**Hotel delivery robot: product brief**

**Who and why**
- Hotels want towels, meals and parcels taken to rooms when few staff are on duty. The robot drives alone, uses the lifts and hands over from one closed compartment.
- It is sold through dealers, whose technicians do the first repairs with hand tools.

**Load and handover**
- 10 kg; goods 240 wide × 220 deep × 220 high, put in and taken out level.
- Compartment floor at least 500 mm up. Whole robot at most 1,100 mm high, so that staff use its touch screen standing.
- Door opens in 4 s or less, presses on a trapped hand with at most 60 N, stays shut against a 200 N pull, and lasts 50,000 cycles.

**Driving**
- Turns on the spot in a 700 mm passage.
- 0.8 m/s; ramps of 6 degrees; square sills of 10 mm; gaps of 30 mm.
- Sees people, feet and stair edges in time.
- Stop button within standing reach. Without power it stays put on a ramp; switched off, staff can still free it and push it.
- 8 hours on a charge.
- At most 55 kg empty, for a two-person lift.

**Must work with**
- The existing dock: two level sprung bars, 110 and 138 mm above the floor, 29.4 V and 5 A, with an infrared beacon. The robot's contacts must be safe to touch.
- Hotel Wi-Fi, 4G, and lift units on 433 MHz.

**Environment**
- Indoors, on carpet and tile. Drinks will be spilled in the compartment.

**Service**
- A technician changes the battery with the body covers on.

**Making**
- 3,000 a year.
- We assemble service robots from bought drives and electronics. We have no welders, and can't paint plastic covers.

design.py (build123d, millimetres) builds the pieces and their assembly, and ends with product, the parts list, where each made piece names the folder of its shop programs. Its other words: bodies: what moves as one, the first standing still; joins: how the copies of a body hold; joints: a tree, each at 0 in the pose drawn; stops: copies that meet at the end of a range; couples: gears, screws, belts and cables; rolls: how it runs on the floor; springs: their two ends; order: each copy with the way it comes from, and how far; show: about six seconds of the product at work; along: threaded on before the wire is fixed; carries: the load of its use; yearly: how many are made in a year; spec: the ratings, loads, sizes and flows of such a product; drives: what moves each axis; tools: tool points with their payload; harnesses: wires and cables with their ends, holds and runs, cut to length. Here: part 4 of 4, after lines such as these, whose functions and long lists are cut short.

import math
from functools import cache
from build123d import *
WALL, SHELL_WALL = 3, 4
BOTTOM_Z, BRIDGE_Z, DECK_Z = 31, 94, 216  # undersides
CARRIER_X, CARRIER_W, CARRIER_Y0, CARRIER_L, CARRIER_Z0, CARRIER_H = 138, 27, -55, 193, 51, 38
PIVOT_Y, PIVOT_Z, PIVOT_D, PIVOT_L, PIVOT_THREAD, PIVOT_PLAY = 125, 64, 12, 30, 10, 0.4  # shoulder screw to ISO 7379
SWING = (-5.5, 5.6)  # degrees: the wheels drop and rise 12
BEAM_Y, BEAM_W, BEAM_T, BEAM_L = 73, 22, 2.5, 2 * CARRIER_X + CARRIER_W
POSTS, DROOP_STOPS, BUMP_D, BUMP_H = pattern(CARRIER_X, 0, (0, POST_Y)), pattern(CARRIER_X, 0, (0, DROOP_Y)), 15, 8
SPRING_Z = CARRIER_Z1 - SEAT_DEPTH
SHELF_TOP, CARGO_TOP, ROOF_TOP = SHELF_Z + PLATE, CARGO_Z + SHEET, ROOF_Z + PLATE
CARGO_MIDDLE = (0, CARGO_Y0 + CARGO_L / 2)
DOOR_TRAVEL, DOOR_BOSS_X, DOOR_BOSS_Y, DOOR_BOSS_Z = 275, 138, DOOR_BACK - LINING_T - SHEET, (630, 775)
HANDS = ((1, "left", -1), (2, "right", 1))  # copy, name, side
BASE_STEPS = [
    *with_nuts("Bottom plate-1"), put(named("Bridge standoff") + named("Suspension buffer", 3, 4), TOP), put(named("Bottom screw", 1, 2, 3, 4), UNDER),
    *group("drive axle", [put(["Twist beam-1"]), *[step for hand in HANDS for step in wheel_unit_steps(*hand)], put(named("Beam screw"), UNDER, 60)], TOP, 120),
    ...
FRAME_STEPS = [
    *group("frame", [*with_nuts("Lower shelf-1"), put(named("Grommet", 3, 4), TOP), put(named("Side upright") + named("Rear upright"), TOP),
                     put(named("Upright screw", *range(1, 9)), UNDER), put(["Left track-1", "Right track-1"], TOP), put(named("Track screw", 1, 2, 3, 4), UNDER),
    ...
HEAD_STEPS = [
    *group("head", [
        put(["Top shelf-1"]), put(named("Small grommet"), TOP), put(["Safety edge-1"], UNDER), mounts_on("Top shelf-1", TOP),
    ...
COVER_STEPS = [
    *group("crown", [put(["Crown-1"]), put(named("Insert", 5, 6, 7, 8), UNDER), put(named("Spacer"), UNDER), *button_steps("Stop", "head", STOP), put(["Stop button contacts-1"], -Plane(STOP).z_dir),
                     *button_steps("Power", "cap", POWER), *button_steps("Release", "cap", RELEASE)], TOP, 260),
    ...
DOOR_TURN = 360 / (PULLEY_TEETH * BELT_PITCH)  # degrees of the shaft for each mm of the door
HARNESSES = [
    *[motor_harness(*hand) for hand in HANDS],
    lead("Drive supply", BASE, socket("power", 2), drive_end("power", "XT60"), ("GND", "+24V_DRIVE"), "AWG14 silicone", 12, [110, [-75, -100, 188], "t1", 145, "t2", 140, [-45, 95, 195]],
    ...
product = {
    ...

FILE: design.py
    "stops": [
        *[{"joint": f"{name} suspension", "at": angle, "between": [f"Wheel carrier-{k}", f"Suspension buffer-{n}"]} for k, name, _ in HANDS for angle, n in zip(SWING, (k + 2, k))],
        {"joint": "door", "at": 0, "between": ["Roller-4", "Door buffer-4"]},
        {"joint": "door", "at": DOOR_TRAVEL, "between": ["Roller-3", "Door buffer-3"]},
    ],
    "springs": [
        *[{"copy": f"Suspension spring-{k}", "from": [f"{name} arm", [*POSTS[k - 1], SPRING_Z]], "to": ["chassis", [*POSTS[k - 1], DECK_Z]]} for k, name, _ in HANDS],
        {"copy": "Twist beam-1", "from": ["left arm", [-CARRIER_X, BEAM_Y, PIVOT_Z]], "to": ["right arm", [CARRIER_X, BEAM_Y, PIVOT_Z]]},  # it works both ways, so it lies flat at rest
    ],
    "couples": [
        # The motor turns the shaft, and the shaft's two belts move the door by their clamps; the couples are listed from the door back
        {"follows": "door shaft", "drive": "door", "ratio": DOOR_TURN, "between": ["Pulley-2", "Belt clamp-2"], "belt": "Lift belt-2"},
        {"follows": "door motor", "drive": "door shaft", "between": ["Pulley-4", "Pulley-3"], "belt": "Motor belt-1"},
        *[{"follows": f"{name} idler", "drive": "door shaft", "between": [f"Idler-{k}", f"Pulley-{k}"], "belt": f"Lift belt-{k}"} for k, name, _ in HANDS],
    ],
    "drives": [
        *[{"joint": f"{name} wheel", "by": [f"Hub motor stator-{k}", f"Hub motor rotor-{k}"], "rated": 5, "peak": 12, "speed": 1040, "brake": True} for k, name, _ in HANDS],
        {"joint": "door", "by": ["Door gear motor-1", "Door motor shaft-1"], "rated": 50, "peak": 55, "speed": 110, "brake": True},  # no brake, but the worm locks itself
    ],
    "rolls": {"along": [0, 1, 0], "wheels": [["left wheel", "Tyre-1"], ["right wheel", "Tyre-2"], *[[f"castor wheel {k}", f"Castor wheel-{k}"] for k in (1, 2, 3, 4)]]},
    "tools": [{"on": "Liner-1", "at": [*CARGO_MIDDLE, CARGO_TOP + WALL], "payload_kg": 10}],
    "carries": [{"on": ["Liner-1"], "newtons": 100}],
    "harnesses": HARNESSES,
    "order": BASE_STEPS + FRAME_STEPS + HEAD_STEPS + COVER_STEPS,
    "show": [
        {"light": True, "seconds": 0.3},
        {"move": {"roll": 500}, "seconds": 1.6},
        {"move": {"door": DOOR_TRAVEL}, "seconds": 2.5},
        {"move": {"door": 0}, "seconds": 2.5},
        {"move": {"roll": 0}, "seconds": 1.6},
    ],
    "spec": {"size": [500, 500, 970], "grams": 47000, "volts": 25.2, "watts": 55, "run_hours": 8},
}
